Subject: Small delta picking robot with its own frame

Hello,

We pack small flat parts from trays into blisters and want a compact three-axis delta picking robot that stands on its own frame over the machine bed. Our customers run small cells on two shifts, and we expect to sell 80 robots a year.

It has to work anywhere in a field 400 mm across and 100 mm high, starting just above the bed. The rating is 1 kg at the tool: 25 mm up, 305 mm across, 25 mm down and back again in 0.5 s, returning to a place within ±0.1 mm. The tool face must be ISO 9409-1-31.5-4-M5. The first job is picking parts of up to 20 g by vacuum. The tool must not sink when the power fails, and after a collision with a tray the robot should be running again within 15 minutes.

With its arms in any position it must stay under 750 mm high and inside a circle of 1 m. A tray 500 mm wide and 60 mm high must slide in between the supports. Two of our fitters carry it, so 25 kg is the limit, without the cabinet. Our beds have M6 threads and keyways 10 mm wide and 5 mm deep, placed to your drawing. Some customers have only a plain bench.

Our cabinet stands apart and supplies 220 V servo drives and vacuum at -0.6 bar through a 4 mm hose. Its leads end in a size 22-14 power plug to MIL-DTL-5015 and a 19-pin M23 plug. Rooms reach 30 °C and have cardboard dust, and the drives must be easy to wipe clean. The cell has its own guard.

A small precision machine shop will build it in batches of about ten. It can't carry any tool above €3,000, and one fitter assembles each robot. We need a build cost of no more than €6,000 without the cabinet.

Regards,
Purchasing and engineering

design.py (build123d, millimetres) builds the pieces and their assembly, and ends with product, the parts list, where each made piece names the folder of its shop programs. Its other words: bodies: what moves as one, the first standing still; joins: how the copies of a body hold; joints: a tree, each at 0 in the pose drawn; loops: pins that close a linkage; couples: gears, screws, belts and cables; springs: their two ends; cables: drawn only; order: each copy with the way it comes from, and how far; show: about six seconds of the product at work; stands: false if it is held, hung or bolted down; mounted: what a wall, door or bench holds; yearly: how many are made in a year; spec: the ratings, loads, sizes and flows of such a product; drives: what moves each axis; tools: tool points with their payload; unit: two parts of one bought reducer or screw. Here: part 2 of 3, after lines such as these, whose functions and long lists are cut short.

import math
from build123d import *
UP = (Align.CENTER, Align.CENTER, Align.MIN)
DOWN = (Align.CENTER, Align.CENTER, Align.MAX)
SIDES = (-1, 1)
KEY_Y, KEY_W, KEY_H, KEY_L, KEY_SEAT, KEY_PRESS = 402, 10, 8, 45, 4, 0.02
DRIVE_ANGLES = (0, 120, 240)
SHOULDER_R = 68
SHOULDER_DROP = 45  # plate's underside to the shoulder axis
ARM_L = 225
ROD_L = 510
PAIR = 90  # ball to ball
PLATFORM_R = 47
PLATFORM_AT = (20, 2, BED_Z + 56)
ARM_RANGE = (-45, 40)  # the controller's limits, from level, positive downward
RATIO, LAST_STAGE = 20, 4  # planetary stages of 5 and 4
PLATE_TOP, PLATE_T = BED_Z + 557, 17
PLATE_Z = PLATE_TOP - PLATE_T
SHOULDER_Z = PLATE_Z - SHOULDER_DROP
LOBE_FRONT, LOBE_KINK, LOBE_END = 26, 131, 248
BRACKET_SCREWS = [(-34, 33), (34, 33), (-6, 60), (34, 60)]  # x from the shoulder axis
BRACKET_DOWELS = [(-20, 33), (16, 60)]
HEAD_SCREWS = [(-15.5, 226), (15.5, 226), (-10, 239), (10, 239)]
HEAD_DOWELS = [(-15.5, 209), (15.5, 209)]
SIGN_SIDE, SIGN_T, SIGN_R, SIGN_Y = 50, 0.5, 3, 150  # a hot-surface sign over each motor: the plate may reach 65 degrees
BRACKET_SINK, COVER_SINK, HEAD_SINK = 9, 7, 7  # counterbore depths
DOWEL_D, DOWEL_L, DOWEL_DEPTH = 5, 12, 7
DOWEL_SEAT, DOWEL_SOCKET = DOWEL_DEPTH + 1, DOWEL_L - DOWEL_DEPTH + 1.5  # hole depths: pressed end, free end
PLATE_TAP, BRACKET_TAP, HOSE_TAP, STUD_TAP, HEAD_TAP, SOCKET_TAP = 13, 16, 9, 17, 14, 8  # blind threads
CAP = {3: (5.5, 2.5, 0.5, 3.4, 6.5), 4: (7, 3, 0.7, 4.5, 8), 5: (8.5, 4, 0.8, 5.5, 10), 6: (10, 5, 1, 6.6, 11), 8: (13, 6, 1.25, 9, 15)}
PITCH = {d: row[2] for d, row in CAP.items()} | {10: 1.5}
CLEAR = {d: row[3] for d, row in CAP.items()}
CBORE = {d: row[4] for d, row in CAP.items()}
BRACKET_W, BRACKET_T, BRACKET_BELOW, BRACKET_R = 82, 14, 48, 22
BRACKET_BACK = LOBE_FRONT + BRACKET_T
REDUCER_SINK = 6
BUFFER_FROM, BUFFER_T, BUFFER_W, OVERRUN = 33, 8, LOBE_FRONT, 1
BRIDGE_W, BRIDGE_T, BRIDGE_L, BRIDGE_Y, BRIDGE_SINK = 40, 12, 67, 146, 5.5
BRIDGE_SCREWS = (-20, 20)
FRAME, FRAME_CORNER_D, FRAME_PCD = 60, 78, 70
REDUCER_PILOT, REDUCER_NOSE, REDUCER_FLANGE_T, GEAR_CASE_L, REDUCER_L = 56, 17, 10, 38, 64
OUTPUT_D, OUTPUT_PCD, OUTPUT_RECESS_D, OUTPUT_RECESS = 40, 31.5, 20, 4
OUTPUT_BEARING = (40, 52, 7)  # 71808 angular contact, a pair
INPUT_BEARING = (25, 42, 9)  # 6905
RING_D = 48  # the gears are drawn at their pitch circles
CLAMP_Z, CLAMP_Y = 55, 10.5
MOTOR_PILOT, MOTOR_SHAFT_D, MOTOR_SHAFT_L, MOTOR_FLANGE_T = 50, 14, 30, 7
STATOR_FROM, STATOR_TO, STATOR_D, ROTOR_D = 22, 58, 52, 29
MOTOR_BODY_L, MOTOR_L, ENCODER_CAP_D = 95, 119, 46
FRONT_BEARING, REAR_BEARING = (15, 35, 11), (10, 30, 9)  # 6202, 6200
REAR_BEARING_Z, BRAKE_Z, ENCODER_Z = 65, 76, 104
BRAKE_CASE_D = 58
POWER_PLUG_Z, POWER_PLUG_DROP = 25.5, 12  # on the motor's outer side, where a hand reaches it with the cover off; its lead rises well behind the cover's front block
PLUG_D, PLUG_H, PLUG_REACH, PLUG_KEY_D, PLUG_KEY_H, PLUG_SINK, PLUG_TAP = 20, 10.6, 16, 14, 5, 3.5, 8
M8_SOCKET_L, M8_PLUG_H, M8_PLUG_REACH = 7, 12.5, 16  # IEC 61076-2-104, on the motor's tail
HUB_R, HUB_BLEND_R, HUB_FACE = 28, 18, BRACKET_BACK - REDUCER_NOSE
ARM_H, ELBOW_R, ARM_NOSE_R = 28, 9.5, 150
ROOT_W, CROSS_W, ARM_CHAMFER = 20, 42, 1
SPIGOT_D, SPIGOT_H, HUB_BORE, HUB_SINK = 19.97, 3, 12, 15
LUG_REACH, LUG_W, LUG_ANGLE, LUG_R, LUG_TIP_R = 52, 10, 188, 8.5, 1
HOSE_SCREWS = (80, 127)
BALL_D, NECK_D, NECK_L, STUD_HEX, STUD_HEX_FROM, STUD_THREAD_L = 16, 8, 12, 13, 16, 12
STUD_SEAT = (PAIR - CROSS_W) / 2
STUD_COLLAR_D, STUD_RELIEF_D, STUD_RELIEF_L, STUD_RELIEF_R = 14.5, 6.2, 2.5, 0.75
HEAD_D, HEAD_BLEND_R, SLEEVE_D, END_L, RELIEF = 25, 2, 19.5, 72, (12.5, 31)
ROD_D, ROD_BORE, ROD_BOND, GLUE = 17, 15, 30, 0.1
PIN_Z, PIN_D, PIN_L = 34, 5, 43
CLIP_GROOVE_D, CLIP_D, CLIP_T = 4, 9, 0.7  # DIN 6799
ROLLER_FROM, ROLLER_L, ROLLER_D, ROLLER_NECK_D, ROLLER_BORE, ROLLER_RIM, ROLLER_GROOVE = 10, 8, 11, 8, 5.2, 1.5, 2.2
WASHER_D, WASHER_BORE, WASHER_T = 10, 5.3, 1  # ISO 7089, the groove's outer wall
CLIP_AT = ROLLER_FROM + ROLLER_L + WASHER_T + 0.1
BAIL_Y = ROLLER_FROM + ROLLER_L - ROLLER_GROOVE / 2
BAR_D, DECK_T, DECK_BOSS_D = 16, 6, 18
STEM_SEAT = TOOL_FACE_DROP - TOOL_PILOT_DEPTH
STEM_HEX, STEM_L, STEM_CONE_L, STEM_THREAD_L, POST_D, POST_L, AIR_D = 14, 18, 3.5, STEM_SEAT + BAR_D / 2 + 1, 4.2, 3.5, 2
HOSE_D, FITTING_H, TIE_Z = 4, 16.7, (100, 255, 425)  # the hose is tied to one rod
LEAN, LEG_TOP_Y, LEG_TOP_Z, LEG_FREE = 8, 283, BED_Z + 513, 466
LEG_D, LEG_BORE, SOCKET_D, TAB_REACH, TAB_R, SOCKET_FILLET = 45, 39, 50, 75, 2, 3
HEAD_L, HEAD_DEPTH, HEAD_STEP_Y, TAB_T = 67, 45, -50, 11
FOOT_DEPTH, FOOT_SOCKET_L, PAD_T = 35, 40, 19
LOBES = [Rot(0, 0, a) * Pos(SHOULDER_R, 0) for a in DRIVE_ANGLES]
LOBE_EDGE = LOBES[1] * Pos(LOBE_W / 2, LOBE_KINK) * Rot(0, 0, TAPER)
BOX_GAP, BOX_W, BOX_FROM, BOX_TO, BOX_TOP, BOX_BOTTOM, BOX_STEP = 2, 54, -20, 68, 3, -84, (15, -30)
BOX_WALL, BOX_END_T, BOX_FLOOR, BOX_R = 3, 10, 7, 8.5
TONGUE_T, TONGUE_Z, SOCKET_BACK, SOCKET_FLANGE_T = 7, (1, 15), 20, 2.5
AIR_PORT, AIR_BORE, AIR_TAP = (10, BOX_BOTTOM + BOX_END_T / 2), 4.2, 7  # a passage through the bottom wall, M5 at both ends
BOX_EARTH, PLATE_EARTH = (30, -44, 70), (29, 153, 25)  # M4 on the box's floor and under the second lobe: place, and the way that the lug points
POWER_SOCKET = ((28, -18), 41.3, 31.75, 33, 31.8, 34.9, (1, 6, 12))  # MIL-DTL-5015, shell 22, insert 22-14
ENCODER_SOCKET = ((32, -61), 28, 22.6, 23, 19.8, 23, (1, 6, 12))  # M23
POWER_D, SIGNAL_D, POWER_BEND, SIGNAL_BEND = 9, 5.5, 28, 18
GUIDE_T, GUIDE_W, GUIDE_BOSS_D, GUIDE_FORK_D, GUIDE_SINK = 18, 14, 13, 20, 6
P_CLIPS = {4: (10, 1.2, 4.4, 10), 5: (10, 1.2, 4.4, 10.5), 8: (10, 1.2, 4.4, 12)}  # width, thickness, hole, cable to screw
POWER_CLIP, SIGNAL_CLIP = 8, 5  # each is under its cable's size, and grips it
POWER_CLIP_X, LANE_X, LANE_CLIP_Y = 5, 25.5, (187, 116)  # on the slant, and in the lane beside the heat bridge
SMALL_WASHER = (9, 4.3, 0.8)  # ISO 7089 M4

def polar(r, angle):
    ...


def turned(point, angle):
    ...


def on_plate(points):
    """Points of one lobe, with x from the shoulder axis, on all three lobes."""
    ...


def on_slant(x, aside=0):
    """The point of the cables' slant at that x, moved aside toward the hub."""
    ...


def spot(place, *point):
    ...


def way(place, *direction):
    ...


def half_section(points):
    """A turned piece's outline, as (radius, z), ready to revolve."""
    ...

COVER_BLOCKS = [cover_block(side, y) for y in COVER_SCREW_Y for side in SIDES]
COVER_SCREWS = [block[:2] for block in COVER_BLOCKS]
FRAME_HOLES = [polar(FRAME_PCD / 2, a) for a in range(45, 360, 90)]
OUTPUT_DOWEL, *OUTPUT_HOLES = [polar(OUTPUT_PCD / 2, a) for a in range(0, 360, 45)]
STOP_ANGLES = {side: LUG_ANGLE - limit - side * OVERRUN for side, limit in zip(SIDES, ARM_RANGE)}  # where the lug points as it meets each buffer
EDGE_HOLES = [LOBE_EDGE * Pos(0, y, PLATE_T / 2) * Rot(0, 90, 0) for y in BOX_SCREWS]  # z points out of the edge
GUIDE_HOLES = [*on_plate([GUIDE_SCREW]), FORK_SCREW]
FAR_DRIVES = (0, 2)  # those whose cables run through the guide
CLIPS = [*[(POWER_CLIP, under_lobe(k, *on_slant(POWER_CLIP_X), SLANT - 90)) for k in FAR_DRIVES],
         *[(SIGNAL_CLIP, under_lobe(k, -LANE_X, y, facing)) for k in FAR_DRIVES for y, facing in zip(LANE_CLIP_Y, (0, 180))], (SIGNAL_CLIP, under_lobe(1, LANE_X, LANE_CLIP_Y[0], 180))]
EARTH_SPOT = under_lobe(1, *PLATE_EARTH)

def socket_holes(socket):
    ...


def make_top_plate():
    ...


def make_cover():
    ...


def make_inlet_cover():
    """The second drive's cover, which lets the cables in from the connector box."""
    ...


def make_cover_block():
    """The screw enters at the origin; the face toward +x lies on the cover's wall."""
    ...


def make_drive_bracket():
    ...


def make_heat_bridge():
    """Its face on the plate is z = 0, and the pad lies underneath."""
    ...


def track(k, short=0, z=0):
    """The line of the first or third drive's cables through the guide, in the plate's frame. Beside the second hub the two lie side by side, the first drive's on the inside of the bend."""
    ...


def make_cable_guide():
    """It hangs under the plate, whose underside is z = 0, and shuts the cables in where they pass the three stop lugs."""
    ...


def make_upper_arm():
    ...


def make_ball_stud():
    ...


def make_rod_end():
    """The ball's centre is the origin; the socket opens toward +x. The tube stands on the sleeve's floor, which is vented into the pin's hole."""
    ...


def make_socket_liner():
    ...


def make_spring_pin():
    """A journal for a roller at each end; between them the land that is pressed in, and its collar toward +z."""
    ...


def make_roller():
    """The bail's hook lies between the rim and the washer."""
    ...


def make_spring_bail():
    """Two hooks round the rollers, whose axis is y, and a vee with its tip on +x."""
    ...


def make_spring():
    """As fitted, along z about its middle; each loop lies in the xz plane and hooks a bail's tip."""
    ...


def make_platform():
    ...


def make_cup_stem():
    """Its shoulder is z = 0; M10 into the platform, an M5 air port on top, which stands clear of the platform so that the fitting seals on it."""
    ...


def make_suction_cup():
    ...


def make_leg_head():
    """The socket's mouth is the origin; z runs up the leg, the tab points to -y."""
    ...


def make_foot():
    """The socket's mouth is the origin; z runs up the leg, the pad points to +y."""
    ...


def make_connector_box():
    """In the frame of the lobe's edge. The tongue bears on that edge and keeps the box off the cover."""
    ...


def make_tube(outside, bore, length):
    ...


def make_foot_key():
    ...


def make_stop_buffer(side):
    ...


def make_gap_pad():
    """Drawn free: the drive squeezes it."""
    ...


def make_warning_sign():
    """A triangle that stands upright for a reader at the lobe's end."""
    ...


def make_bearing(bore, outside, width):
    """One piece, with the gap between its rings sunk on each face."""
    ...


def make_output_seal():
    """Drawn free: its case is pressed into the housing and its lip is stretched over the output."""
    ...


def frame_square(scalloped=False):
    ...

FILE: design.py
def make_reducer_housing():
    seat = OUTPUT_BEARING[1] / 2
    with BuildPart() as housing:
        extrude(frame_square(), REDUCER_FLANGE_T)
        Cylinder(FRAME / 2 - 0.5, GEAR_CASE_L, align=UP)
        Cylinder(REDUCER_PILOT / 2 - 0.01, BRACKET_T, align=DOWN)
        chamfer(housing.faces().sort_by(Axis.Z)[0].edges(), 0.5)
        revolve(half_section([(0, -BRACKET_T), (seat, -BRACKET_T), (seat, -3), (seat - 1.5, -3), (seat - 1.5, 0), (seat, 0), (seat, 7), (RING_D / 2, 7), (RING_D / 2, GEAR_CASE_L), (0, GEAR_CASE_L)]), Axis.Z, mode=Mode.SUBTRACT)
        with Locations(FRAME_HOLES):
            Cylinder(2.5, REDUCER_FLANGE_T, align=UP, mode=Mode.SUBTRACT)
    return housing.part


def planets(ratio, start, width):
    """Three planets on their pins, which stand on a carrier whose face is 0.5 below start."""
    sun = RING_D / (ratio - 1)
    with BuildPart() as stage:
        with Locations((0, 0, start)):
            with PolarLocations((RING_D + sun) / 4, 3):
                Cylinder((RING_D - sun) / 4 - 0.05, width, align=UP)
                Cylinder(3, 0.5, align=DOWN)
    return stage.part


def make_reducer_output():
    with BuildPart() as output:
        with Locations((0, 0, -REDUCER_NOSE)):
            Cylinder(OUTPUT_D / 2, REDUCER_NOSE + 8.5, align=UP)
            chamfer(output.faces().sort_by(Axis.Z)[0].edges(), 0.5)
            Cylinder(OUTPUT_RECESS_D / 2, OUTPUT_RECESS, align=UP, mode=Mode.SUBTRACT)
            with Locations(OUTPUT_HOLES):
                Cylinder(2.5, 10, align=UP, mode=Mode.SUBTRACT)
            with Locations(OUTPUT_DOWEL):
                Cylinder(DOWEL_D / 2, DOWEL_SOCKET, align=UP, mode=Mode.SUBTRACT)
        add(planets(LAST_STAGE, 9, 10))
    return output.part


def make_reducer_carrier():
    with BuildPart() as carrier:
        sun = RING_D / (LAST_STAGE - 1) / 2
        revolve(half_section([(0, 8.6), (sun, 8.6), (sun, 20), (OUTPUT_D / 2, 20), (OUTPUT_D / 2, 23), (0, 23)]), Axis.Z)
        add(planets(RATIO / LAST_STAGE, 23.5, 7.5))
    return carrier.part


def make_reducer_input():
    """The first sun, with the slit hub that clamps the motor's shaft."""
    sun, hub, shaft, top = RING_D / (RATIO / LAST_STAGE - 1) / 2, INPUT_BEARING[0] / 2, MOTOR_SHAFT_D / 2, REDUCER_L - 4
    floor = REDUCER_L - MOTOR_SHAFT_L - 0.5
    with BuildPart() as hub_part:
        revolve(half_section([(0, 23.1), (sun, 23.1), (sun, 31.5), (hub, 31.5), (hub, CLAMP_Z - 5), (17, CLAMP_Z - 5), (17, top), (shaft + 0.5, top), (shaft, top - 0.5), (shaft, floor), (0, floor)]), Axis.Z)
        with Locations((0, 0, CLAMP_Z - 12)):
            Box(1.5, 20, 20, align=(Align.CENTER, Align.MIN, Align.MIN), mode=Mode.SUBTRACT)
        with Locations(Plane.YZ):
            with Locations((CLAMP_Y, CLAMP_Z)):
                Cylinder(2, 20, align=DOWN, mode=Mode.SUBTRACT)
                Cylinder(CLEAR[4] / 2, 20, align=UP, mode=Mode.SUBTRACT)
            with Locations((CLAMP_Y, CLAMP_Z, 5)):
                Cylinder(3.7, 20, align=UP, mode=Mode.SUBTRACT)
    return hub_part.part


def make_motor_adapter():
    seat = INPUT_BEARING[1] / 2
    with BuildPart() as adapter:
        extrude(Plane.XY.offset(GEAR_CASE_L) * frame_square(), REDUCER_L - GEAR_CASE_L)
        revolve(half_section([(0, GEAR_CASE_L), (seat, GEAR_CASE_L), (seat, GEAR_CASE_L + INPUT_BEARING[2]), (19.5, GEAR_CASE_L + INPUT_BEARING[2]), (19.5, REDUCER_L - 3.5),
                              (MOTOR_PILOT / 2, REDUCER_L - 3.5), (MOTOR_PILOT / 2, REDUCER_L), (0, REDUCER_L)]), Axis.Z, mode=Mode.SUBTRACT)
        with Locations([(x, y, REDUCER_L) for x, y in FRAME_HOLES]):
            Cylinder(2.5, 12, align=DOWN, mode=Mode.SUBTRACT)
        with Locations(Plane.YZ):
            with Locations((CLAMP_Y, CLAMP_Z)):
                Cylinder(4.5, FRAME, align=UP, mode=Mode.SUBTRACT)  # the key reaches the clamp screw here
    return adapter.part


POWER_SEAT = Plane((-FRAME / 2, -POWER_PLUG_DROP, POWER_PLUG_Z), x_dir=(0, 1, 0), z_dir=(-1, 0, 0)).location  # z out of the motor's side, x along the lead


def plug_key(play=0):
    """The power socket's insert, keyed by a flat."""
    with BuildSketch() as key:
        Circle(PLUG_KEY_D / 2 + play)
        with Locations((1 - PLUG_KEY_D / 2 - play, 0)):
            Rectangle(PLUG_KEY_D, PLUG_KEY_D, align=(Align.MAX, Align.CENTER), mode=Mode.SUBTRACT)
    return key.sketch


def make_servo_housing():
    front, rear, bore = FRONT_BEARING[1] / 2, REAR_BEARING[1] / 2, STATOR_D / 2
    with BuildPart() as housing:
        extrude(frame_square(), MOTOR_FLANGE_T)
        extrude(frame_square(scalloped=True), BRAKE_Z)
        Cylinder(BRAKE_CASE_D / 2, MOTOR_BODY_L, align=UP)
        Cylinder(MOTOR_PILOT / 2 - 0.01, 3, align=DOWN)
        extrude(POWER_SEAT * plug_key(), PLUG_KEY_H)
        with Locations(POWER_SEAT * Pos(0, 0, PLUG_KEY_H)):
            Cylinder(1.5, PLUG_TAP, align=DOWN, mode=Mode.SUBTRACT)
            with PolarLocations(4.6, 6, 30):
                Cylinder(0.7, PLUG_KEY_H - 1, align=DOWN, mode=Mode.SUBTRACT)
        revolve(half_section([(0, -3), (8, -3), (8, 1), (front, 1), (front, 14), (bore, 14), (bore, REAR_BEARING_Z), (rear, REAR_BEARING_Z), (rear, BRAKE_Z - 2), (12, BRAKE_Z - 2), (12, BRAKE_Z),
                              (bore, BRAKE_Z), (bore, MOTOR_BODY_L - 2), (6, MOTOR_BODY_L - 2), (6, MOTOR_BODY_L), (0, MOTOR_BODY_L)]), Axis.Z, mode=Mode.SUBTRACT)
        with Locations(FRAME_HOLES):
            Cylinder(CLEAR[5] / 2, MOTOR_FLANGE_T, align=UP, mode=Mode.SUBTRACT)
    return housing.part


def make_servo_stator():
    with BuildPart() as stator:
        r0, r1 = ROTOR_D / 2 + 0.5, STATOR_D / 2
        revolve(half_section([(r0, STATOR_FROM), (r1, STATOR_FROM), (r1, STATOR_TO), (r0, STATOR_TO)]), Axis.Z)
        with Locations((0, 0, (STATOR_FROM + STATOR_TO) / 2)):
            with PolarLocations((r0 + r1) / 2 - 0.5, 12):
                Box(7, 7.5, STATOR_TO - STATOR_FROM + 11)  # a coil on each tooth
    return stator.part


def make_servo_rotor():
    """Shaft, magnets, brake disc and encoder disc."""
    shaft, front, rear, magnets = MOTOR_SHAFT_D / 2 - 0.005, FRONT_BEARING[0] / 2, REAR_BEARING[0] / 2, ROTOR_D / 2
    with BuildPart() as rotor:
        revolve(half_section([(0, -MOTOR_SHAFT_L), (shaft - 0.5, -MOTOR_SHAFT_L), (shaft, 0.5 - MOTOR_SHAFT_L), (shaft, 0), (front, 0), (front, 12.02), (9.5, 12.02), (9.5, STATOR_FROM), (magnets, STATOR_FROM),
                              (magnets, STATOR_TO), (7, STATOR_TO), (7, REAR_BEARING_Z - 0.02), (rear, REAR_BEARING_Z - 0.02), (rear, BRAKE_Z + 0.2), (21, BRAKE_Z + 0.2), (21, BRAKE_Z + 2.8), (rear, BRAKE_Z + 2.8),
                              (rear, ENCODER_Z - 2), (15, ENCODER_Z - 2), (15, ENCODER_Z - 1), (0, ENCODER_Z - 1)]), Axis.Z)
    return rotor.part


def make_servo_brake():
    """Armature, and the magnet body with its coil and springs."""
    with BuildPart() as brake:
        revolve(half_section([(8, BRAKE_Z + 3), (24, BRAKE_Z + 3), (24, BRAKE_Z + 5.5), (21, BRAKE_Z + 5.5), (21, BRAKE_Z + 6), (25, BRAKE_Z + 6), (25, MOTOR_BODY_L - 2), (8, MOTOR_BODY_L - 2)]), Axis.Z)
    return brake.part


def make_encoder_board():
    with BuildPart() as board:
        with Locations((0, 0, ENCODER_Z)):
            Cylinder(20, 1.6, align=UP)
            with PolarLocations(17.5, 3, 30):
                Cylinder(1.5, ENCODER_Z - MOTOR_BODY_L, align=DOWN)
            with Locations((0, 0, 1.6), (0, 13, 1.6)):
                Box(9, 7, 2, align=UP)
    return board.part


def make_encoder_cap():
    with BuildPart() as cap:
        with Locations((0, 0, MOTOR_BODY_L)):
            Cylinder(ENCODER_CAP_D / 2, MOTOR_L - MOTOR_BODY_L, align=UP)
        fillet(cap.faces().sort_by(Axis.Z)[-1].edges(), 3)
        with Locations((0, 0, MOTOR_L)):
            Cylinder(4, M8_SOCKET_L, align=UP)
        with BuildSketch(Plane.XY.offset(MOTOR_L + M8_SOCKET_L)):
            Circle(2.8)
            with Locations((0, 2.8)):
                Rectangle(1, 1.2, mode=Mode.SUBTRACT)
            with PolarLocations(1.6, 6):
                Circle(0.3, mode=Mode.SUBTRACT)
        extrude(amount=1 - M8_SOCKET_L, mode=Mode.SUBTRACT)
        with Locations((0, 0, MOTOR_BODY_L)):
            Cylinder(ENCODER_CAP_D / 2 - 2, MOTOR_L - MOTOR_BODY_L - 2, align=UP, mode=Mode.SUBTRACT)
    return cap.part


def make_power_plug():
    """A low, angled shell that one screw holds on the motor's keyed insert; its lead leaves along +x."""
    with BuildPart() as plug:
        Cylinder(PLUG_D / 2, PLUG_H, align=UP)
        chamfer(plug.faces().sort_by(Axis.Z)[-1].edges(), 1)
        with Locations(Location((0, 0, PLUG_H / 2), (0, 90, 0))):
            Cylinder(POWER_D / 2 + 0.6, PLUG_REACH, align=UP)
        extrude(plug_key(0.1), PLUG_KEY_H + 0.1, mode=Mode.SUBTRACT)
        with Locations((0, 0, PLUG_H)):
            CounterBoreHole(CLEAR[3] / 2, CBORE[3] / 2, PLUG_SINK)
    return plug.part


def make_encoder_plug():
    """Angled, with its lead along +y; the screw ring is drawn in one with the body."""
    with BuildPart() as plug:
        revolve(half_section([(4, 1), (5.5, 1), (5.5, M8_SOCKET_L + 1), (4.5, M8_SOCKET_L + 1), (4.5, M8_PLUG_H + 3.5), (3.5, M8_PLUG_H + 4.5), (0, M8_PLUG_H + 4.5), (0, M8_SOCKET_L), (4, M8_SOCKET_L)]), Axis.Z)
        with Locations(Location((0, 0, M8_PLUG_H), (-90, 0, 0))):
            Cylinder(SIGNAL_D / 2 + 0.6, M8_PLUG_REACH, align=UP)
    return plug.part


def make_socket(size):
    """Its flange lies on z = 0; the keyed insert faces +z, and the potted back shell takes the cables."""
    _, flange, _, _, back, thread, rings = size
    mouth = thread / 2 - 2.5
    with BuildPart() as socket:
        with BuildSketch():
            RectangleRounded(flange, flange, 2.5)
            with Locations(socket_holes(size)):
                Circle(1.6, mode=Mode.SUBTRACT)
        extrude(amount=SOCKET_FLANGE_T)
        Cylinder(thread / 2 - 1.5, 10, align=UP)
        with Locations((0, 0, 10)):
            Cylinder(thread / 2, 10, align=UP)
        Cylinder(back / 2, SOCKET_BACK, align=DOWN)
        with BuildSketch(Plane.XY.offset(20)):
            Circle(mouth)
            with Locations((0, mouth)):
                Rectangle(2, 2, mode=Mode.SUBTRACT)
            for k, pins in enumerate(rings):
                with PolarLocations(0.35 * k * mouth, pins):
                    Circle(mouth / 16, mode=Mode.SUBTRACT)
        extrude(amount=-9, mode=Mode.SUBTRACT)
    return socket.part


def make_air_fitting():
    with BuildPart() as fitting:
        revolve(half_section([(1.25, -4), (2, -4), (2.5, -3.5), (2.5, 0), (4.9, 0), (4.9, 14), (4.3, 14.5), (3, 14.5), (3, 15.6), (4, 15.6), (4, FITTING_H), (HOSE_D / 2 + 0.1, FITTING_H), (HOSE_D / 2 + 0.1, 1.7), (1.25, 1.7)]), Axis.Z)
        with BuildSketch():
            RegularPolygon(5, 6, major_radius=False)
            Circle(4, mode=Mode.SUBTRACT)
        extrude(amount=4)
    return fitting.part


def make_p_clip(bundle):
    """The lower leg lies on z = 0, the cables run along y above x = 0, and the screw is at +x."""
    width, t, hole, reach = P_CLIPS[bundle]
    r, bend, end = (bundle + t) / 2, 1 + t / 2, reach + width / 2
    loop_z, upper_z = r + t / 2, clip_height(bundle) - t / 2
    fall = math.degrees(math.asin((loop_z - upper_z - bend) / (r + bend)))
    bend_x = polar(r + bend, fall)[0]
    with BuildPart() as clip:
        with BuildLine(Plane.XZ) as path:
            Line((end, t / 2), (0, t / 2))
            CenterArc((0, loop_z), r, -90, -270 - fall)
            CenterArc((bend_x, upper_z + bend), bend, 180 - fall, 90 + fall)
            Line((bend_x, upper_z), (end, upper_z))
        with BuildSketch(Plane(origin=(end, 0, t / 2), x_dir=(0, 1, 0), z_dir=(-1, 0, 0))):
            Rectangle(width, t)
        sweep(path=path.line)
        with Locations((reach, 0)):
            Cylinder(hole / 2, 10, mode=Mode.SUBTRACT)
        fillet(clip.edges().filter_by(Axis.Z).group_by(Axis.X)[-1], 0.4 * width)
    return clip.part


def clip_height(bundle):
    return 2 * P_CLIPS[bundle][1] + 0.2


HOSE_OFF = (ROD_D + HOSE_D) / 2 + 0.1


def make_cable_tie():
    """Drawn closed round a rod on the z axis and the hose on its +x side."""
    lean = math.degrees(math.acos((ROD_D - HOSE_D) / 2 / HOSE_OFF))
    with BuildPart() as tie:
        for grow, mode in ((1, Mode.ADD), (0, Mode.SUBTRACT)):
            flanks = [(Vector(polar(ROD_D / 2 + grow, s * lean)), Vector(polar(HOSE_D / 2 + grow, s * lean)) + (HOSE_OFF, 0)) for s in SIDES]
            with BuildSketch():
                Circle(ROD_D / 2 + grow)
                with Locations((HOSE_OFF, 0)):
                    Circle(HOSE_D / 2 + grow)
                Polygon(*flanks[0], *flanks[1][::-1], align=None)
            extrude(amount=1.25, both=True, mode=mode)
        with Locations(Rot(0, 0, lean) * Pos(ROD_D / 2 + 0.5, -4)):
            Box(3.6, 5, 4.7, align=(Align.MIN, Align.CENTER, Align.CENTER))
    return tie.part


LUG_T, LUG_BARREL, LOCK_WASHER_T = 1.6, 14, 0.5


def make_earth_lug():
    with BuildPart() as lug:
        with BuildSketch():
            Circle(4)
            Rectangle(8, 3.4, align=(Align.MIN, Align.CENTER))
            Circle(2.15, mode=Mode.SUBTRACT)
        extrude(amount=LUG_T)
        with BuildSketch(Plane.YZ.offset(7)):
            with Locations((0, 2.2)):
                Circle(2.1)
        extrude(amount=LUG_BARREL - 7)
    return lug.part


def make_lock_washer():
    with BuildPart() as washer:
        with BuildSketch():
            Circle(4)
            Circle(2.15, mode=Mode.SUBTRACT)
            with PolarLocations(4, 11):
                Rectangle(1.8, 0.4, mode=Mode.SUBTRACT)
        extrude(amount=LOCK_WASHER_T)
    return washer.part


def make_screw(d, length):
    head, key = CAP[d][:2]
    tip = min(0.12 * d, 0.6)
    with BuildPart() as screw:
        revolve(half_section([(0, -length), (d / 2 - tip, -length), (d / 2, tip - length), (d / 2, 0), (head / 2, 0), (head / 2, 0.9 * d), (0.45 * head, d), (0, d)]), Axis.Z)
        with BuildSketch(Plane.XY.offset(d)):
            RegularPolygon(key / 2, 6, major_radius=False)
        extrude(amount=-0.55 * d, mode=Mode.SUBTRACT)
    return screw.part


def make_dowel(d, length):
    with BuildPart() as dowel:
        Cylinder(d / 2, length, align=UP)
        chamfer(dowel.edges().filter_by(GeomType.CIRCLE), d / 10)
    return dowel.part


def make_e_clip():
    with BuildPart() as clip:
        with BuildSketch():
            Circle(CLIP_D / 2)
            Circle(CLIP_GROOVE_D / 2, mode=Mode.SUBTRACT)
            Rectangle(CLIP_D, 0.82 * CLIP_GROOVE_D, align=(Align.MIN, Align.CENTER), mode=Mode.SUBTRACT)
        extrude(amount=CLIP_T)
    return clip.part


# Places

def arm_angle(drive, platform):
    """The angle below level at which that drive's arm holds the platform there."""
    x, y, z = turned(platform, -drive)
    dx, dz = x + PLATFORM_R - SHOULDER_R, SHOULDER_Z - z
    reach = math.hypot(dx, dz)
    return math.degrees(math.atan2(dz, dx) - math.acos((ARM_L ** 2 + reach ** 2 + y ** 2 - ROD_L ** 2) / (2 * ARM_L * reach)))


FLIP = Rot(180, 0, 0)
ALONG_Y = Plane((0, 0, 0), x_dir=(-1, 0, 0), z_dir=(0, 1, 0)).location
AGAINST_Y = Plane.XZ.location
POSE = [arm_angle(a, PLATFORM_AT) for a in DRIVE_ANGLES]
PLATE = Pos(0, 0, PLATE_Z)
DRIVES = [Rot(0, 0, a) * Pos(SHOULDER_R, 0, SHOULDER_Z) for a in DRIVE_ANGLES]
ARMS = [drive * Rot(0, angle, 0) for drive, angle in zip(DRIVES, POSE)]
REDUCERS = [drive * Pos(0, BRACKET_BACK, 0) * ALONG_Y * Rot(0, 0, 180) for drive in DRIVES]  # the clamp screw's hole faces outward
OUTPUTS = [arm * Pos(0, BRACKET_BACK, 0) * ALONG_Y * Rot(0, 0, 180) for arm in ARMS]
MOTORS = [drive * Pos(0, BRACKET_BACK + REDUCER_L, 0) * ALONG_Y for drive in DRIVES]
STOPS = {side: [drive * Pos(0, LOBE_FRONT, 0) * AGAINST_Y * Rot(0, 0, angle) * Pos(BUFFER_FROM, -side * (LUG_W + BUFFER_T) / 2) for drive in DRIVES] for side, angle in STOP_ANGLES.items()}
BRIDGES = [drive * Pos(0, BRIDGE_Y, SHOULDER_DROP) for drive in DRIVES]
POWER_PLUGS, ENCODER_PLUGS = [motor * POWER_SEAT for motor in MOTORS], [motor * Pos(0, 0, MOTOR_L) for motor in MOTORS]
HEADS = [Rot(0, 0, a) * Pos(SHOULDER_R, LEG_TOP_Y, LEG_TOP_Z) * Rot(LEAN, 0, 0) for a in DRIVE_ANGLES]
FEET = [head * Pos(0, 0, -LEG_FREE) for head in HEADS]
PLATFORM = Pos(*PLATFORM_AT)
STEM = PLATFORM * Pos(0, 0, -STEM_SEAT)
BOX = PLATE * LOBE_EDGE
SOCKETS = {size: BOX * Pos(size[0][0], BOX_TO, size[0][1]) * ALONG_Y for size in (POWER_SOCKET, ENCODER_SOCKET)}
FITTINGS = [*[BOX * Pos(AIR_PORT[0], y, AIR_PORT[1]) * turn for y, turn in ((BOX_TO, ALONG_Y), (BOX_STEP[0], AGAINST_Y))], STEM * Pos(0, 0, STEM_THREAD_L)]
CLIP_SEATS = [PLATE * place * Pos(P_CLIPS[size][3], 0, clip_height(size)) for size, place in CLIPS]
EARTHS = [PLATE * EARTH_SPOT, BOX * Plane.YZ.offset(BOX_W - BOX_FLOOR).location * Pos(*BOX_EARTH[:2]) * Rot(0, 0, BOX_EARTH[2]) * FLIP]
ARM_CLIPS = [ARMS[1] * Pos(x, 0, -ARM_H / 2) * Rot(0, 0, 90 * side) * FLIP for x, side in zip(HOSE_SCREWS, SIDES)]

# Twelve ball joints: for each drive the rod on either side, and of each rod the elbow end, then the platform end.
STUDS, ENDS, BAILS = [], [], []
for drive_angle, arm_place in zip(DRIVE_ANGLES, ARMS):
    for rod_side in SIDES:
        inward = way(arm_place, 0, -rod_side, 0)
        balls = spot(arm_place, ARM_L, rod_side * PAIR / 2, 0), spot(PLATFORM * Rot(0, 0, drive_angle), PLATFORM_R, rod_side * PAIR / 2, 0)
        for ball, other in (balls, balls[::-1]):
            along = (other - ball).normalized()
            across = along.cross(inward).normalized()
            STUDS.append(Plane(ball, x_dir=way(Rot(0, 0, drive_angle), 1, 0, 0), z_dir=inward).location)
            ENDS.append(Plane(ball, x_dir=across.cross(along), z_dir=along).location)
            BAILS.append(Plane(ball + along * PIN_Z, x_dir=inward, z_dir=inward.cross(across)).location)
PINS = [end * Pos(0, 0, PIN_Z) * ALONG_Y for end in ENDS]
PIN_ENDS = [pin * turn for pin in PINS for turn in (Rot(0, 0, 0), FLIP)]
LINKS = [(4 * k + end, 4 * k + 2 + end) for k in range(3) for end in (0, 1)]  # the two bails of each spring
SPRINGS = [BAILS[first] * Pos(PAIR / 2, 0, 0) * Rot(0, 90, 0) for first, _ in LINKS]
HOSE_ROD = ENDS[4]
TIES = [HOSE_ROD * Pos(0, 0, z) * Rot(0, 0, 90) for z in TIE_Z]

if __name__ == "__main__":
    top_plate, cover, bracket, upper_arm = make_top_plate(), make_cover(), make_drive_bracket(), make_upper_arm()
    leg_head, foot, foot_key, bridge, gap_pad = make_leg_head(), make_foot(), make_foot_key(), make_heat_bridge(), make_gap_pad()
    stud, rod_end, liner, pin, roller = make_ball_stud(), make_rod_end(), make_socket_liner(), make_spring_pin(), make_roller()
    bail, spring, e_clip = make_spring_bail(), make_spring(), make_e_clip()
    platform, stem, cup, connector_box = make_platform(), make_cup_stem(), make_suction_cup(), make_connector_box()
    leg_tube = make_tube(LEG_D, LEG_BORE, LEG_FREE + HEAD_DEPTH + FOOT_DEPTH)
    rod_tube = make_tube(ROD_D, ROD_BORE, ROD_L - 2 * (END_L - ROD_BOND))
    reducer_housing, reducer_output, reducer_carrier, reducer_input = make_reducer_housing(), make_reducer_output(), make_reducer_carrier(), make_reducer_input()
    adapter, output_seal = make_motor_adapter(), make_output_seal()
    output_bearing, input_bearing, front_bearing, rear_bearing = (make_bearing(*size) for size in (OUTPUT_BEARING, INPUT_BEARING, FRONT_BEARING, REAR_BEARING))
    servo_housing, stator, rotor, brake = make_servo_housing(), make_servo_stator(), make_servo_rotor(), make_servo_brake()
    encoder_board, encoder_cap, power_plug, encoder_plug = make_encoder_board(), make_encoder_cap(), make_power_plug(), make_encoder_plug()
    buffer, short_buffer, dowel = make_stop_buffer(1), make_stop_buffer(-1), make_dowel(DOWEL_D, DOWEL_L)
    inlet_cover, cable_guide = make_inlet_cover(), make_cable_guide()
    block, lock_washer, washer = make_cover_block(), make_lock_washer(), make_tube(WASHER_D, WASHER_BORE, WASHER_T)
    small_washer, warning_sign = make_tube(*SMALL_WASHER), make_warning_sign()
    power_socket, encoder_socket, air_fitting, earth_lug = make_socket(POWER_SOCKET), make_socket(ENCODER_SOCKET), make_air_fitting(), make_earth_lug()
    power_clip, cable_clip, arm_clip, cable_tie = make_p_clip(POWER_CLIP), make_p_clip(SIGNAL_CLIP), make_p_clip(4), make_cable_tie()
    m3x8, m3x16, m4x8, m4x10, m4x12, m4x16, m4x20 = (make_screw(*size) for size in ((3, 8), (3, 16), (4, 8), (4, 10), (4, 12), (4, 16), (4, 20)))
    m5x16, m5x25, m6x20 = (make_screw(*size) for size in ((5, 16), (5, 25), (6, 20)))
    assembly = Compound(children=[
        PLATE * top_plate,  # Top plate-1
        *[place * leg_head for place in HEADS],  # Leg head
        *[place * foot for place in FEET],  # Foot
        *[place * Pos(0, 0, -FOOT_DEPTH) * leg_tube for place in FEET],  # Leg tube
        *[Pos(*p, PLATE_Z + HEAD_SINK) * FLIP * m6x20 for p in on_plate(HEAD_SCREWS)],  # Head screw
        *[Pos(*p, PLATE_TOP - DOWEL_DEPTH) * dowel for p in on_plate(HEAD_DOWELS)],  # Head dowel
        *[Rot(0, 0, a) * Pos(SHOULDER_R, KEY_Y, 0) * foot_key for a in DRIVE_ANGLES],  # Foot key
        *[place * bracket for place in DRIVES],  # Drive bracket
        *[Pos(*p, PLATE_TOP - BRACKET_SINK) * m6x20 for p in on_plate(BRACKET_SCREWS)],  # Bracket screw
        *[Pos(*p, PLATE_Z + DOWEL_DEPTH) * FLIP * dowel for p in on_plate(BRACKET_DOWELS)],  # Bracket dowel
        *[place * buffer for place in STOPS[1]],  # Stop buffer
        *[place * short_buffer for place in STOPS[-1]],  # Short stop buffer
        *[place * bridge for place in BRIDGES],  # Heat bridge
        *[place * Pos(0, y, BRIDGE_SINK - BRIDGE_T) * FLIP * m5x16 for place in BRIDGES for y in BRIDGE_SCREWS],  # Bridge screw
        *[place * Pos(0, 0, -BRIDGE_T) * gap_pad for place in BRIDGES],  # Gap pad
        *[place * reducer_housing for place in REDUCERS],  # Reducer housing
        *[place * adapter for place in REDUCERS],  # Motor adapter
        *[place * Pos(0, 0, z) * output_bearing for place in REDUCERS for z in (-10, 0)],  # Output bearing
        *[place * Pos(0, 0, -BRACKET_T) * output_seal for place in REDUCERS],  # Output seal
        *[place * Pos(0, 0, GEAR_CASE_L) * input_bearing for place in REDUCERS],  # Input bearing
        *[place * reducer_output for place in OUTPUTS],  # Reducer output
        *[place * reducer_carrier for place in REDUCERS],  # Reducer carrier
        *[place * reducer_input for place in REDUCERS],  # Reducer input
        *[place * Pos(5, CLAMP_Y, CLAMP_Z) * Rot(0, 90, 0) * m4x12 for place in REDUCERS],  # Clamp screw
        *[place * Pos(*p, REDUCER_SINK - BRACKET_T) * FLIP * m5x16 for place in REDUCERS for p in FRAME_HOLES],  # Reducer screw
        *[place * servo_housing for place in MOTORS],  # Servo housing
        *[place * stator for place in MOTORS],  # Servo stator
        *[place * rotor for place in MOTORS],  # Servo rotor
        *[place * Pos(0, 0, 1) * front_bearing for place in MOTORS],  # Servo front bearing
        *[place * Pos(0, 0, REAR_BEARING_Z) * rear_bearing for place in MOTORS],  # Servo rear bearing
        *[place * brake for place in MOTORS],  # Servo brake
        *[place * encoder_board for place in MOTORS],  # Encoder board
        *[place * encoder_cap for place in MOTORS],  # Encoder cap
        *[place * power_plug for place in POWER_PLUGS],  # Power plug
        *[place * Pos(0, 0, PLUG_H - PLUG_SINK) * m3x8 for place in POWER_PLUGS],  # Plug screw
        *[place * encoder_plug for place in ENCODER_PLUGS],  # Encoder plug
        *[place * Pos(*p, MOTOR_FLANGE_T) * m5x16 for place in MOTORS for p in FRAME_HOLES],  # Motor screw
        *[DRIVES[k] * cover for k in FAR_DRIVES],  # Cover
        DRIVES[1] * inlet_cover,  # Inlet cover-1
        *[place * Pos(x, y, SHOULDER_DROP) * Rot(0, 0, facing) * block for place in DRIVES for x, y, facing in COVER_BLOCKS],  # Cover block
        *[Pos(*p, PLATE_TOP - COVER_SINK) * m3x16 for p in on_plate(COVER_SCREWS)],  # Cover screw
        *[PLATE * place * Pos(0, SIGN_Y, PLATE_T) * warning_sign for place in LOBES],  # Warning sign
        *[place * upper_arm for place in ARMS],  # Upper arm
        *[place * Pos(x, HUB_SINK - ROOT_W / 2, z) * AGAINST_Y * m5x25 for place in ARMS for x, z in OUTPUT_HOLES],  # Hub screw
        *[place * Pos(OUTPUT_DOWEL[0], HUB_FACE - DOWEL_DEPTH, 0) * ALONG_Y * dowel for place in ARMS],  # Hub dowel
        *[place * stud for place in STUDS],  # Ball stud
        *[place * rod_end for place in ENDS],  # Rod end
        *[place * Rot(0, 90, 0) * liner for place in ENDS],  # Socket liner
        *[place * Pos(0, 0, END_L - ROD_BOND) * rod_tube for place in ENDS[::2]],  # Forearm tube
        *[place * pin for place in PINS],  # Spring pin
        *[place * Pos(0, 0, ROLLER_FROM) * roller for place in PIN_ENDS],  # Roller
        *[place * Pos(0, 0, ROLLER_FROM + ROLLER_L) * washer for place in PIN_ENDS],  # Roller washer
        *[place * Pos(0, 0, CLIP_AT) * e_clip for place in PIN_ENDS],  # E-clip
        *[place * bail for place in BAILS],  # Spring bail
        *[place * spring for place in SPRINGS],  # Spring
        PLATFORM * platform,  # Platform-1

        STEM * stem,  # Cup stem-1
        STEM * Pos(0, 0, -STEM_L - STEM_CONE_L) * cup,  # Suction cup-1
        BOX * connector_box,  # Connector box-1
        *[PLATE * place * Pos(0, 0, TONGUE_T) * m4x16 for place in EDGE_HOLES],  # Box screw
        SOCKETS[POWER_SOCKET] * power_socket,  # Power socket-1
        SOCKETS[ENCODER_SOCKET] * encoder_socket,  # Encoder socket-1
        *[place * Pos(*p, SOCKET_FLANGE_T) * m3x8 for size, place in SOCKETS.items() for p in socket_holes(size)],  # Socket screw
        *[place * air_fitting for place in FITTINGS],  # Air fitting
        PLATE * cable_guide,  # Cable guide-1
        *[Pos(*p, PLATE_Z - GUIDE_T + GUIDE_SINK) * FLIP * m4x20 for p in GUIDE_HOLES],  # Guide screw
        *[PLATE * place * power_clip for size, place in CLIPS if size == POWER_CLIP],  # Power clip
        *[PLATE * place * cable_clip for size, place in CLIPS if size == SIGNAL_CLIP],  # Cable clip
        *[place * small_washer for place in CLIP_SEATS],  # Cable clip washer
        *[place * Pos(0, 0, SMALL_WASHER[2]) * m4x10 for place in CLIP_SEATS],  # Cable clip screw
        *[place * earth_lug for place in EARTHS],  # Earth lug
        *[place * Pos(0, 0, LUG_T) * lock_washer for place in EARTHS],  # Earth lock washer
        *[place * Pos(0, 0, LUG_T + LOCK_WASHER_T) * m4x8 for place in EARTHS],  # Earth screw
        *[place * Pos(-P_CLIPS[4][3], 0) * arm_clip for place in ARM_CLIPS],  # Arm clip
        *[place * Pos(0, 0, clip_height(4)) * small_washer for place in ARM_CLIPS],  # Arm clip washer
        *[place * Pos(0, 0, clip_height(4) + SMALL_WASHER[2]) * m4x10 for place in ARM_CLIPS],  # Arm clip screw
        *[place * cable_tie for place in TIES],  # Cable tie
    ])


def names(piece, numbers):
    """Copy names, from numbers that count from 0."""
    return [f"{piece}-{n + 1}" for n in (range(numbers) if isinstance(numbers, int) else numbers)]


def share(piece, each, k):
    """The copies that belong to the k-th of several like groups."""
    return names(piece, range(each * k, each * (k + 1)))


def xyz(vector):
    return [round(v, 4) for v in vector]


def tapped(d, places, z0, z1, male=False):
    return [{"male": male, "d": d, "pitch": PITCH[d], "from": [*p, z0], "to": [*p, z1]} for p in places]


def stud_threads(x, angles):
    return [{"male": False, "d": 8, "pitch": PITCH[8], "from": xyz(turned((x, s * CROSS_W / 2, 0), a)), "to": xyz(turned((x, s * (CROSS_W / 2 - STUD_TAP), 0), a))} for a in angles for s in SIDES]


def made(piece, material, finish, **more):
    return {piece: {"folder": piece.lower().replace(" ", "_"), "material": material, "finish": finish, **more}}


def bought(piece, name, material, finish, grams, **more):
    return {piece: {"bought": name, "material": material, "finish": finish, "grams": grams, **more}}


def screws(size, *pieces):
    return {piece: {"bought": f"ISO4762 {size}", "finish": "stainless steel"} for piece in pieces}


def put(copies, direction=None, travel=0):
    return {"put": copies, **({"from": xyz(direction), "travel": travel} if direction else {})}


def bring(copies, place, *moves):
    """A way in of several straight moves, listed from the copy's place outward, in the frame of that place."""
    return {"put": copies, "path": [xyz(way(place, *step)) for step in moves]}


def through(body, place, *stations):
    """Cable stations, each a point and a heading in the frame of that place."""
    return [[body, xyz(spot(place, *point)), xyz(way(place, *heading).normalized())] for point, heading in stations]


ALUMINIUM, BLACK, WHITE, BRIGHT, CARBON = "aluminium 6061-T6", "#1d1d1f paint", "white paint", "aluminium", "#33362f plastic"
SERVO = "AC servo motor 60 mm, 400 W, 220 V, 2.8 A, 1.27 N m, 3000 rpm, with 24 V brake, thermal protector, 17-bit absolute encoder and keyed sockets"
REDUCER = "planetary gearbox reducer 60 mm, two stages, 20:1, flange output, 3 arcmin, 40 N m rated, 80 N m peak"
REDUCER_PARTS = {"Reducer housing": 1, "Motor adapter": 1, "Output bearing": 2, "Output seal": 1, "Input bearing": 1, "Reducer output": 1, "Reducer carrier": 1, "Reducer input": 1}
SERVO_PARTS = ("Servo housing", "Servo stator", "Servo rotor", "Servo front bearing", "Servo rear bearing", "Servo brake", "Encoder board", "Encoder cap")
MOTOR_RATED, MOTOR_PEAK, MOTOR_RPM, EFFICIENCY = 1.27, 3.8, 3000, 0.94
M8_FINE = {"d": 8, "pitch": 1}
SIDE_SWING = 35
RODS = [f"rod {k + 1}{side}" for k in range(3) for side in "ab"]
SPRING_LINKS = [f"{end} spring {k + 1}" for k in range(3) for end in ("elbow", "platform")]
COVERS = ("Cover-1", "Inlet cover-1", "Cover-2")
BUFFERS = ("Stop buffer", "Short stop buffer")
EARTH_PARTS = ("Earth lug", "Earth lock washer", "Earth screw")
UPWARD, DOWNWARD = (0, 0, 1), (0, 0, -1)


def rod_end_parts(i):
    return [*share("Rod end", 1, i), *share("Socket liner", 1, i), *share("Spring pin", 1, i), *share("Roller", 2, i), *share("Roller washer", 2, i), *share("E-clip", 2, i)]


def bodies():
    out = {"frame": ["Top plate-1"]}
    for k in range(3):
        out[f"arm {k + 1}"] = [*share("Upper arm", 1, k), *share("Reducer output", 1, k), *share("Hub screw", 7, k), *share("Hub dowel", 1, k), *names("Ball stud", (4 * k, 4 * k + 2))]
        out[f"carrier {k + 1}"] = share("Reducer carrier", 1, k)
        out[f"rotor {k + 1}"] = [*share("Servo rotor", 1, k), *share("Reducer input", 1, k), *share("Clamp screw", 1, k)]
    for r, rod in enumerate(RODS):
        out[rod] = [*share("Forearm tube", 1, r), *rod_end_parts(2 * r), *rod_end_parts(2 * r + 1)]
    for j, link in enumerate(SPRING_LINKS):
        out[link] = [*names("Spring bail", LINKS[j]), *share("Spring", 1, j)]
    out["platform"] = ["Platform-1", "Cup stem-1", "Suction cup-1", "Air fitting-3", *names("Ball stud", range(1, 12, 2))]
    out["arm 2"] += [*names("Arm clip", 2), *names("Arm clip washer", 2), *names("Arm clip screw", 2)]
    out["rod 2a"] += names("Cable tie", len(TIES))
    return out


def joins():
    out = [["Suction cup-1", "Cup stem-1", "press"], *[[tie, "Forearm tube-3", "tie"] for tie in names("Cable tie", len(TIES))]]
    for k in range(3):
        out += [[buffer, f"Drive bracket-{k + 1}", "glue"] for buffer in names_of(BUFFERS, k)]
        out += [[f"Leg tube-{k + 1}", other, "glue"] for other in names_of(("Leg head", "Foot"), k)]
        out += [[f"Foot key-{k + 1}", f"Foot-{k + 1}", "press"], [f"Gap pad-{k + 1}", f"Heat bridge-{k + 1}", "glue"], [f"Warning sign-{k + 1}", "Top plate-1", "glue"]]
        out += [[dowel, "Top plate-1", "press"] for dowel in (*share("Head dowel", 2, k), *share("Bracket dowel", 2, k))]
        out += [[block, COVERS[k], "glue"] for block in share("Cover block", 4, k)]
        out += [[f"Hub dowel-{k + 1}", f"Upper arm-{k + 1}", "press"], [f"Reducer input-{k + 1}", f"Servo rotor-{k + 1}", "clamp"]]
    for i in range(12):
        end = f"Rod end-{i + 1}"
        out += [[f"Forearm tube-{i // 2 + 1}", end, "glue"], [f"Socket liner-{i + 1}", end, "snap"], [f"Spring pin-{i + 1}", end, "press"]]
    return out


def ball(name, on, moves, i):
    return {"name": name, "type": "ball", "on": on, "moves": moves, "at": xyz(STUDS[i].position), "axis": xyz(way(STUDS[i], 0, 0, 1)), "range": [-SIDE_SWING, SIDE_SWING]}


def joints():
    out = []
    for k, drive in enumerate(DRIVES):
        line = {"type": "hinge", "on": "frame", "at": xyz(drive.position), "axis": xyz(way(drive, 0, 1, 0))}
        out += [{"name": f"shoulder {k + 1}", "moves": f"arm {k + 1}", "range": [round(limit - POSE[k], 1) for limit in ARM_RANGE], **line},
                {"name": f"carrier {k + 1}", "moves": f"carrier {k + 1}", **line}, {"name": f"rotor {k + 1}", "moves": f"rotor {k + 1}", **line}]
    out += [ball(rod.replace("rod", "elbow"), f"arm {r // 2 + 1}", rod, 2 * r) for r, rod in enumerate(RODS)]
    out += [ball("platform ball", RODS[0], "platform", 1)]
    out += [{"name": link, "type": "hinge", "on": RODS[first // 2], "moves": link, "at": xyz(PINS[first].position), "axis": xyz(way(PINS[first], 0, 0, 1)), "range": [-SIDE_SWING, SIDE_SWING]}
            for link, (first, _) in zip(SPRING_LINKS, LINKS)]
    return out


def loops():
    out = [{"between": [RODS[r], "platform"], "type": "ball", "at": xyz(STUDS[2 * r + 1].position), "axis": xyz(way(ENDS[2 * r + 1], 0, 0, 1))} for r in range(1, 6)]
    return out + [{"between": [link, RODS[second // 2]], "at": xyz(spot(PINS[second], 0, 0, s * BAIL_Y)), "axis": xyz(way(PINS[second], 0, 0, 1))}
                  for link, (_, second) in zip(SPRING_LINKS, LINKS) for s in SIDES]


def drive_steps(k):
    out, back = way(DRIVES[k], 0, -1, 0), way(DRIVES[k], 0, 1, 0)
    arm = [put(share("Upper arm", 1, k)), put(share("Hub dowel", 1, k), back, 15), *[put([f"Ball stud-{i + 1}"], way(STUDS[i], 0, 0, -1), 20) for i in (4 * k, 4 * k + 2)]]
    if k == 1:
        arm += [put(names(piece, 2), way(ARMS[k], 0, 0, -1), 15) for piece in ("Arm clip", "Arm clip washer", "Arm clip screw")]
    steps = [put(share("Drive bracket", 1, k)), put([copy for piece, each in REDUCER_PARTS.items() for copy in share(piece, each, k)], back, 50),
             put(share("Reducer screw", 4, k), out, 45), put(names_of(BUFFERS, k), out, BUFFER_W + 5),
             put(names_of(SERVO_PARTS, k), back, 40), put(share("Motor screw", 4, k), back, 110), put(share("Clamp screw", 1, k), way(REDUCERS[k], 1, 0, 0), 45),
             put([f"@arm {k + 1}"], out, 30), put(share("Hub screw", 7, k), out, 45)]
    return [{"group": f"arm {k + 1}", "steps": arm}, {"group": f"drive {k + 1}", "steps": steps}, put([f"@drive {k + 1}"], DOWNWARD, 120)]


def names_of(pieces, k):
    return [f"{piece}-{k + 1}" for piece in pieces]


def leg_steps(k):
    """The tube's square ends set the leg's length. It cures in a jig that takes the head's dowel holes and the foot's key."""
    up = way(HEADS[k], 0, 0, 1)
    leg = [put(share("Foot", 1, k)), put(share("Foot key", 1, k), DOWNWARD, 10), put(share("Leg tube", 1, k), up, FOOT_DEPTH + 5), put(share("Leg head", 1, k), up, HEAD_DEPTH + 5)]
    return [{"group": f"leg {k + 1}", "steps": leg}, put([f"@leg {k + 1}"], UPWARD, 8)]


def rod_steps(r):
    """The tube's square ends set the rod's length. It cures on two pegs through the pin holes, which turn both sockets the same way."""
    ends = (2 * r, 2 * r + 1)
    steps = [put(share("Forearm tube", 1, r)), *[put(share("Rod end", 1, i), way(ENDS[i], 0, 0, -1), ROD_BOND + 5) for i in ends]]
    for i in ends:
        steps += [put(share("Spring pin", 1, i), way(PINS[i], 0, 0, 1), PIN_L), put(share("Socket liner", 1, i), way(ENDS[i], 1, 0, 0), 15)]
        for n in (2 * i, 2 * i + 1):
            outward = way(PIN_ENDS[n], 0, 0, 1)
            steps += [put(share("Roller", 1, n), outward, 15), put(share("Roller washer", 1, n), outward, 8), put(share("E-clip", 1, n), way(PIN_ENDS[n], -1, 0, 0), 10)]
    return [{"group": RODS[r], "steps": steps}, put([f"@{RODS[r]}"], way(STUDS[2 * r], 0, 0, -1), 25)]


def spring_steps(j):
    """A bail's hooks spring open by 0.6 to click over the rollers of each rod; the spring is then stretched and hooked between the two."""
    return [{"put": [copy], "in_place": "opened"} for copy in (*names("Spring bail", LINKS[j]), *share("Spring", 1, j))]


def order():
    ahead, back, beside = way(BOX, 0, 1, 0), way(BOX, 0, -1, 0), way(BOX, 1, 0, 0)
    box = [put(["Connector box-1"]), put(["Power socket-1", "Encoder socket-1", "Air fitting-1"], ahead, 30), put(names("Socket screw", 8), ahead, 25), put(["Air fitting-2"], back, 10),
           *[put([copy], -beside, BOX_W) for copy in names_of(EARTH_PARTS, 1)]]
    platform = [put(["Platform-1"]), *[put([f"Ball stud-{i + 1}"], way(STUDS[i], 0, 0, -1), 14) for i in range(1, 12, 2)],
                put(["Cup stem-1"], DOWNWARD, 22), put(["Suction cup-1"], DOWNWARD, 10), put(["Air fitting-3"], UPWARD, 10)]
    steps = [put(["Top plate-1"]), put(names("Head dowel", 6), UPWARD, 15), put(names("Bracket dowel", 6), DOWNWARD, 15)]
    for k in range(3):
        steps += [*leg_steps(k), put(share("Head screw", 4, k), DOWNWARD, 30)]
    steps += [put(names(piece, count), DOWNWARD, 25) for piece, count in (("Heat bridge", 3), ("Bridge screw", 6), ("Gap pad", 3))]
    steps += [{"group": "connectors", "steps": box}, put(["@connectors"], beside, 20), put(names("Box screw", 3), beside, 20)]
    steps += [put([copy], DOWNWARD, 15) for copy in names_of(EARTH_PARTS, 0)]
    # The cables, which come potted in the sockets, are laid in the guide and the clips before the drives go up.
    steps += [put(["Cable guide-1"], DOWNWARD, 20), put(names("Guide screw", len(GUIDE_HOLES)), DOWNWARD, 30), put([*names("Power clip", 2), *names("Cable clip", 5)], DOWNWARD, 20)]
    steps += [put(names(piece, len(CLIPS)), DOWNWARD, 20) for piece in ("Cable clip washer", "Cable clip screw")]
    for k in range(3):
        outward = way(POWER_PLUGS[k], 0, 0, 1)
        steps += [*drive_steps(k), put(share("Bracket screw", 4, k), UPWARD, 35),
                  put(share("Power plug", 1, k), outward, 20), put(share("Plug screw", 1, k), outward, 20), put(share("Encoder plug", 1, k), way(MOTORS[k], 0, 0, 1), 10)]
    steps += [*rod_steps(0), {"group": "platform", "steps": platform}, put(["@platform"], way(STUDS[1], 0, 0, 1), 12)]
    for r in range(1, 6):
        steps += rod_steps(r)
        if r % 2:
            steps += [*spring_steps(r - 1), *spring_steps(r)]
    steps += [{"put": [tie], "in_place": "tied"} for tie in names("Cable tie", len(TIES))]
    for k in range(3):
        steps += [{"group": f"cover {k + 1}", "steps": [put([COVERS[k]]), put(share("Cover block", 4, k), UPWARD, 15)]},
                  bring([f"@cover {k + 1}"], DRIVES[k], (0, 0, -100), (240, 120, 0)), put(share("Cover screw", 4, k), UPWARD, 30), put(share("Warning sign", 1, k), UPWARD, 10)]
    return steps


def move(platform, seconds):
    return {"move": {f"shoulder {k + 1}": round(arm_angle(a, platform) - POSE[k], 1) for k, a in enumerate(DRIVE_ANGLES)}, "seconds": seconds}


def along(place, path):
    """Cable stations on the frame, at the ends of a path's straights and four to each bend."""
    stations = [(edge @ (n / 4), edge % (n / 4)) for edge in path.order_edges() for n in range(1 if edge.geom_type == GeomType.LINE else 4)]
    return through("frame", place, *stations, (path @ 1, path % 1))


def bent(radius, *corners):
    with BuildLine() as line:
        FilletPolyline(*corners, radius=radius)
    return line.wire()


# Each cable's way across the second lobe and through the connector box, as places and headings in the box's frame, and then its place in the socket's back shell
INTO_BOX = {
    "power cable 1": ([((-15, -15.5, -5), (0.83, 0.55, -0.02)), ((15.5, 1.5, -6.5), (0.8, 0.59, -0.03)), ((33, 24, -11.5), (0.33, 0.92, -0.21))], (8.5, 3.5)),
    "power cable 2": ([((-8, 3, -25.5), (0.3, 0.39, 0.88)), ((2, 13.5, -12.5), (0.68, 0.63, 0.4)), ((16, 30, -10), (0.54, 0.84, -0.19))], (-7, 5.5)),
    "power cable 3": ([((-18.5, -6.5, -5), (0.85, 0.54, -0.02)), ((8.5, 9, -6), (0.83, 0.57, 0)), ((25, 27.5, -7), (0.43, 0.9, -0.07))], (1.5, 10)),
    "encoder cable 1": ([((-66, -44, -11), (0.79, 0.58, 0.05)), ((-17.5, -11.5, -11.5), (0.85, 0.5, -0.05)), ((13.5, 8, -15), (0.78, 0.58, -0.28)), ((32.5, 23.5, -37), (0.2, 0.25, -0.95))], (3.5, 4.5)),
    "encoder cable 2": ([((-5.5, 30, -13.5), (0.6, -0.5, -0.61)), ((10.5, 22.5, -39), (0.46, -0.02, -0.88)), ((24, 28.5, -59), (0.51, 0.6, -0.62))], (-1.5, -5.5)),
    "encoder cable 3": ([((-70.5, -33, -10.5), (0.83, 0.57, 0.08)), ((-27, -5.5, -10.5), (0.77, 0.64, -0.02)), ((-2.5, 17.5, -19), (0.9, 0.27, -0.36)), ((21.5, 23.5, -38.5), (0.44, 0.27, -0.86))], (-3.5, 4.5)),
    "plate earth lead": ([((9.5, 33.5, -7.5), (0.54, 0.48, -0.66))], (-13, 1)),
    "box earth lead": ([((41.5, 40, -23), (-0.56, 0.7, 0.52))], (11, -2.5))}


def cables():
    def in_clip(size):
        return SHOULDER_DROP - P_CLIPS[size][1] - size / 2

    def to_socket(name, d, finish, socket, stations):
        places, (x, z) = INTO_BOX[name]
        potted = (socket[0][0] + x, BOX_TO - SOCKET_BACK, socket[0][1] + z), (0, 1, 0)
        return {"name": name, "d": d, "finish": finish, "through": stations + through("frame", BOX, *places, potted)}

    # Each lead rises from its plug to the plate, clear of the ways of the cover's blocks, and a clip grips it there. The second drive's short power cable goes straight into the box.
    power_plug = spot(DRIVES[0].inverse() * POWER_PLUGS[0], PLUG_REACH, 0, PLUG_H / 2)
    signal_plug = spot(DRIVES[0].inverse() * ENCODER_PLUGS[0], 0, M8_PLUG_REACH, M8_PLUG_H)
    power_rise = bent(POWER_BEND, power_plug, (power_plug.X, power_plug.Y, in_clip(POWER_CLIP)), (*on_slant(POWER_CLIP_X), in_clip(POWER_CLIP)))

    def signal_rise(side, last_clip):
        z = in_clip(SIGNAL_CLIP)
        return bent(SIGNAL_BEND, signal_plug, (0, signal_plug.Y, z), (side * LANE_X, LANE_CLIP_Y[0] + 11, z), (side * LANE_X, last_clip - P_CLIPS[SIGNAL_CLIP][0] / 2, z))

    power, signal = {1: through("frame", DRIVES[1], (power_plug, UPWARD))}, {1: along(DRIVES[1], signal_rise(1, LANE_CLIP_Y[0]))}
    for k in FAR_DRIVES:
        under_power = through("frame", DRIVES[k], ((-26.5, 93, 36), (-0.1, -1, -0.4)), ((-35, 72, 32.5), (-0.65, -0.75, 0)))
        power[k] = along(DRIVES[k], power_rise) + along(PLATE, track(k, z=-POWER_D / 2))
        signal[k] = along(DRIVES[k], signal_rise(-1, LANE_CLIP_Y[1])) + under_power + along(PLATE, track(k, z=-POWER_D - SIGNAL_D / 2))
    out = [to_socket(f"{kind} cable {k + 1}", d, "light grey rubber", socket, leads[k])
           for kind, d, socket, leads in (("power", POWER_D, POWER_SOCKET, power), ("encoder", SIGNAL_D, ENCODER_SOCKET, signal)) for k in range(3)]
    out += [to_socket(f"{name} earth lead", 3, "#9acd32 plastic", POWER_SOCKET, through("frame", lug, ((LUG_BARREL, 0, 2.2), (1, 0, 0)))) for name, lug in zip(("plate", "box"), EARTHS)]
    # The hose hangs in a loop at shoulder, elbow and platform, each long enough for the joint's whole range
    in_arm_clips = [((x, -side * P_CLIPS[4][3], -ARM_H / 2 - P_CLIPS[4][1] - HOSE_D / 2), (1, 0, 0)) for x, side in zip(HOSE_SCREWS, SIDES)]
    hose = (through("frame", FITTINGS[1], ((0, 0, FITTING_H), UPWARD))
            + through("frame", DRIVES[1], ((54, 76, -59), (0, -1, 0)))
            + through("arm 2", ARMS[1], ((61, 24, -21), (0.5, -1, 0.45)), *in_arm_clips, ((170, -38, -14), (0.5, -0.8, 0.1)), ((222, -80, -8), (0.9, 0.1, -0.5)))
            + through("rod 2a", HOSE_ROD, ((-18, 24, 48), (0.5, -0.2, 0.85)))
            + [station for tie in TIES for station in through("rod 2a", tie, ((HOSE_OFF, 0, 0), UPWARD))]
            + through("rod 2a", HOSE_ROD, ((21, 0, ROD_L - 50), (0.5, -0.9, 0.1)))
            + through("platform", FITTINGS[2], ((0, 22, FITTING_H + 48), (0, -1, 0)), ((0, 0, FITTING_H), DOWNWARD)))
    return [*out, {"name": "vacuum hose", "d": HOSE_D, "finish": "clear", "through": hose}]


product = {
    "name": "Three-axis delta picking robot on a carbon tripod, 400 mm working diameter",
    "yearly": 80,
    "pieces": {
        **made("Top plate", ALUMINIUM, BLACK),
        **made("Leg head", ALUMINIUM, WHITE),
        **made("Foot", ALUMINIUM, WHITE),
        **made("Drive bracket", "aluminium 7075-T6", BRIGHT),  # its posts take the blow of the stop lug
        **made("Heat bridge", ALUMINIUM, BRIGHT),
        **made("Cover", "ABS", "white plastic"),
        **made("Inlet cover", "ABS", "white plastic"),
        **made("Cover block", ALUMINIUM, BRIGHT),
        **made("Upper arm", "aluminium 7075-T6", BLACK, threads=stud_threads(ARM_L, [0])),
        **made("Ball stud", "stainless steel 420", "stainless steel", threads=tapped(8, [(0, 0)], STUD_SEAT + STUD_RELIEF_L, STUD_SEAT + STUD_THREAD_L, male=True)),
        **made("Rod end", ALUMINIUM, BRIGHT),
        **made("Socket liner", "acetal (POM)", "black plastic"),
        **made("Spring pin", "stainless steel 303", "stainless steel"),
        **made("Roller", "acetal (POM)", "white plastic"),
        **made("Spring bail", "stainless spring steel 301", "stainless steel"),
        **made("Platform", "aluminium 7075-T6", BLACK, threads=[*tapped(10, [(0, 0)], -STEM_SEAT, BAR_D / 2), *stud_threads(PLATFORM_R, DRIVE_ANGLES)]),
        **made("Cup stem", ALUMINIUM, BLACK, threads=tapped(10, [(0, 0)], 3, STEM_THREAD_L, male=True)),
        **made("Connector box", ALUMINIUM, BRIGHT),
        **made("Cable guide", "PA12", "white plastic"),
        **bought("Leg tube", "carbon fibre tube 45 x 39, 3K twill, outside ground to 0.05, cut square to 546 in matched sets", "carbon fibre", CARBON, 339),
        **bought("Forearm tube", "carbon fibre tube 17 x 15, 3K twill, outside ground to 0.05, cut square to 426 in matched sets", "carbon fibre", CARBON, 33),
        **bought("Foot key", f"parallel key DIN6885 A {KEY_W} x {KEY_H} x {KEY_L}, steel C45", "steel", "steel", 27),
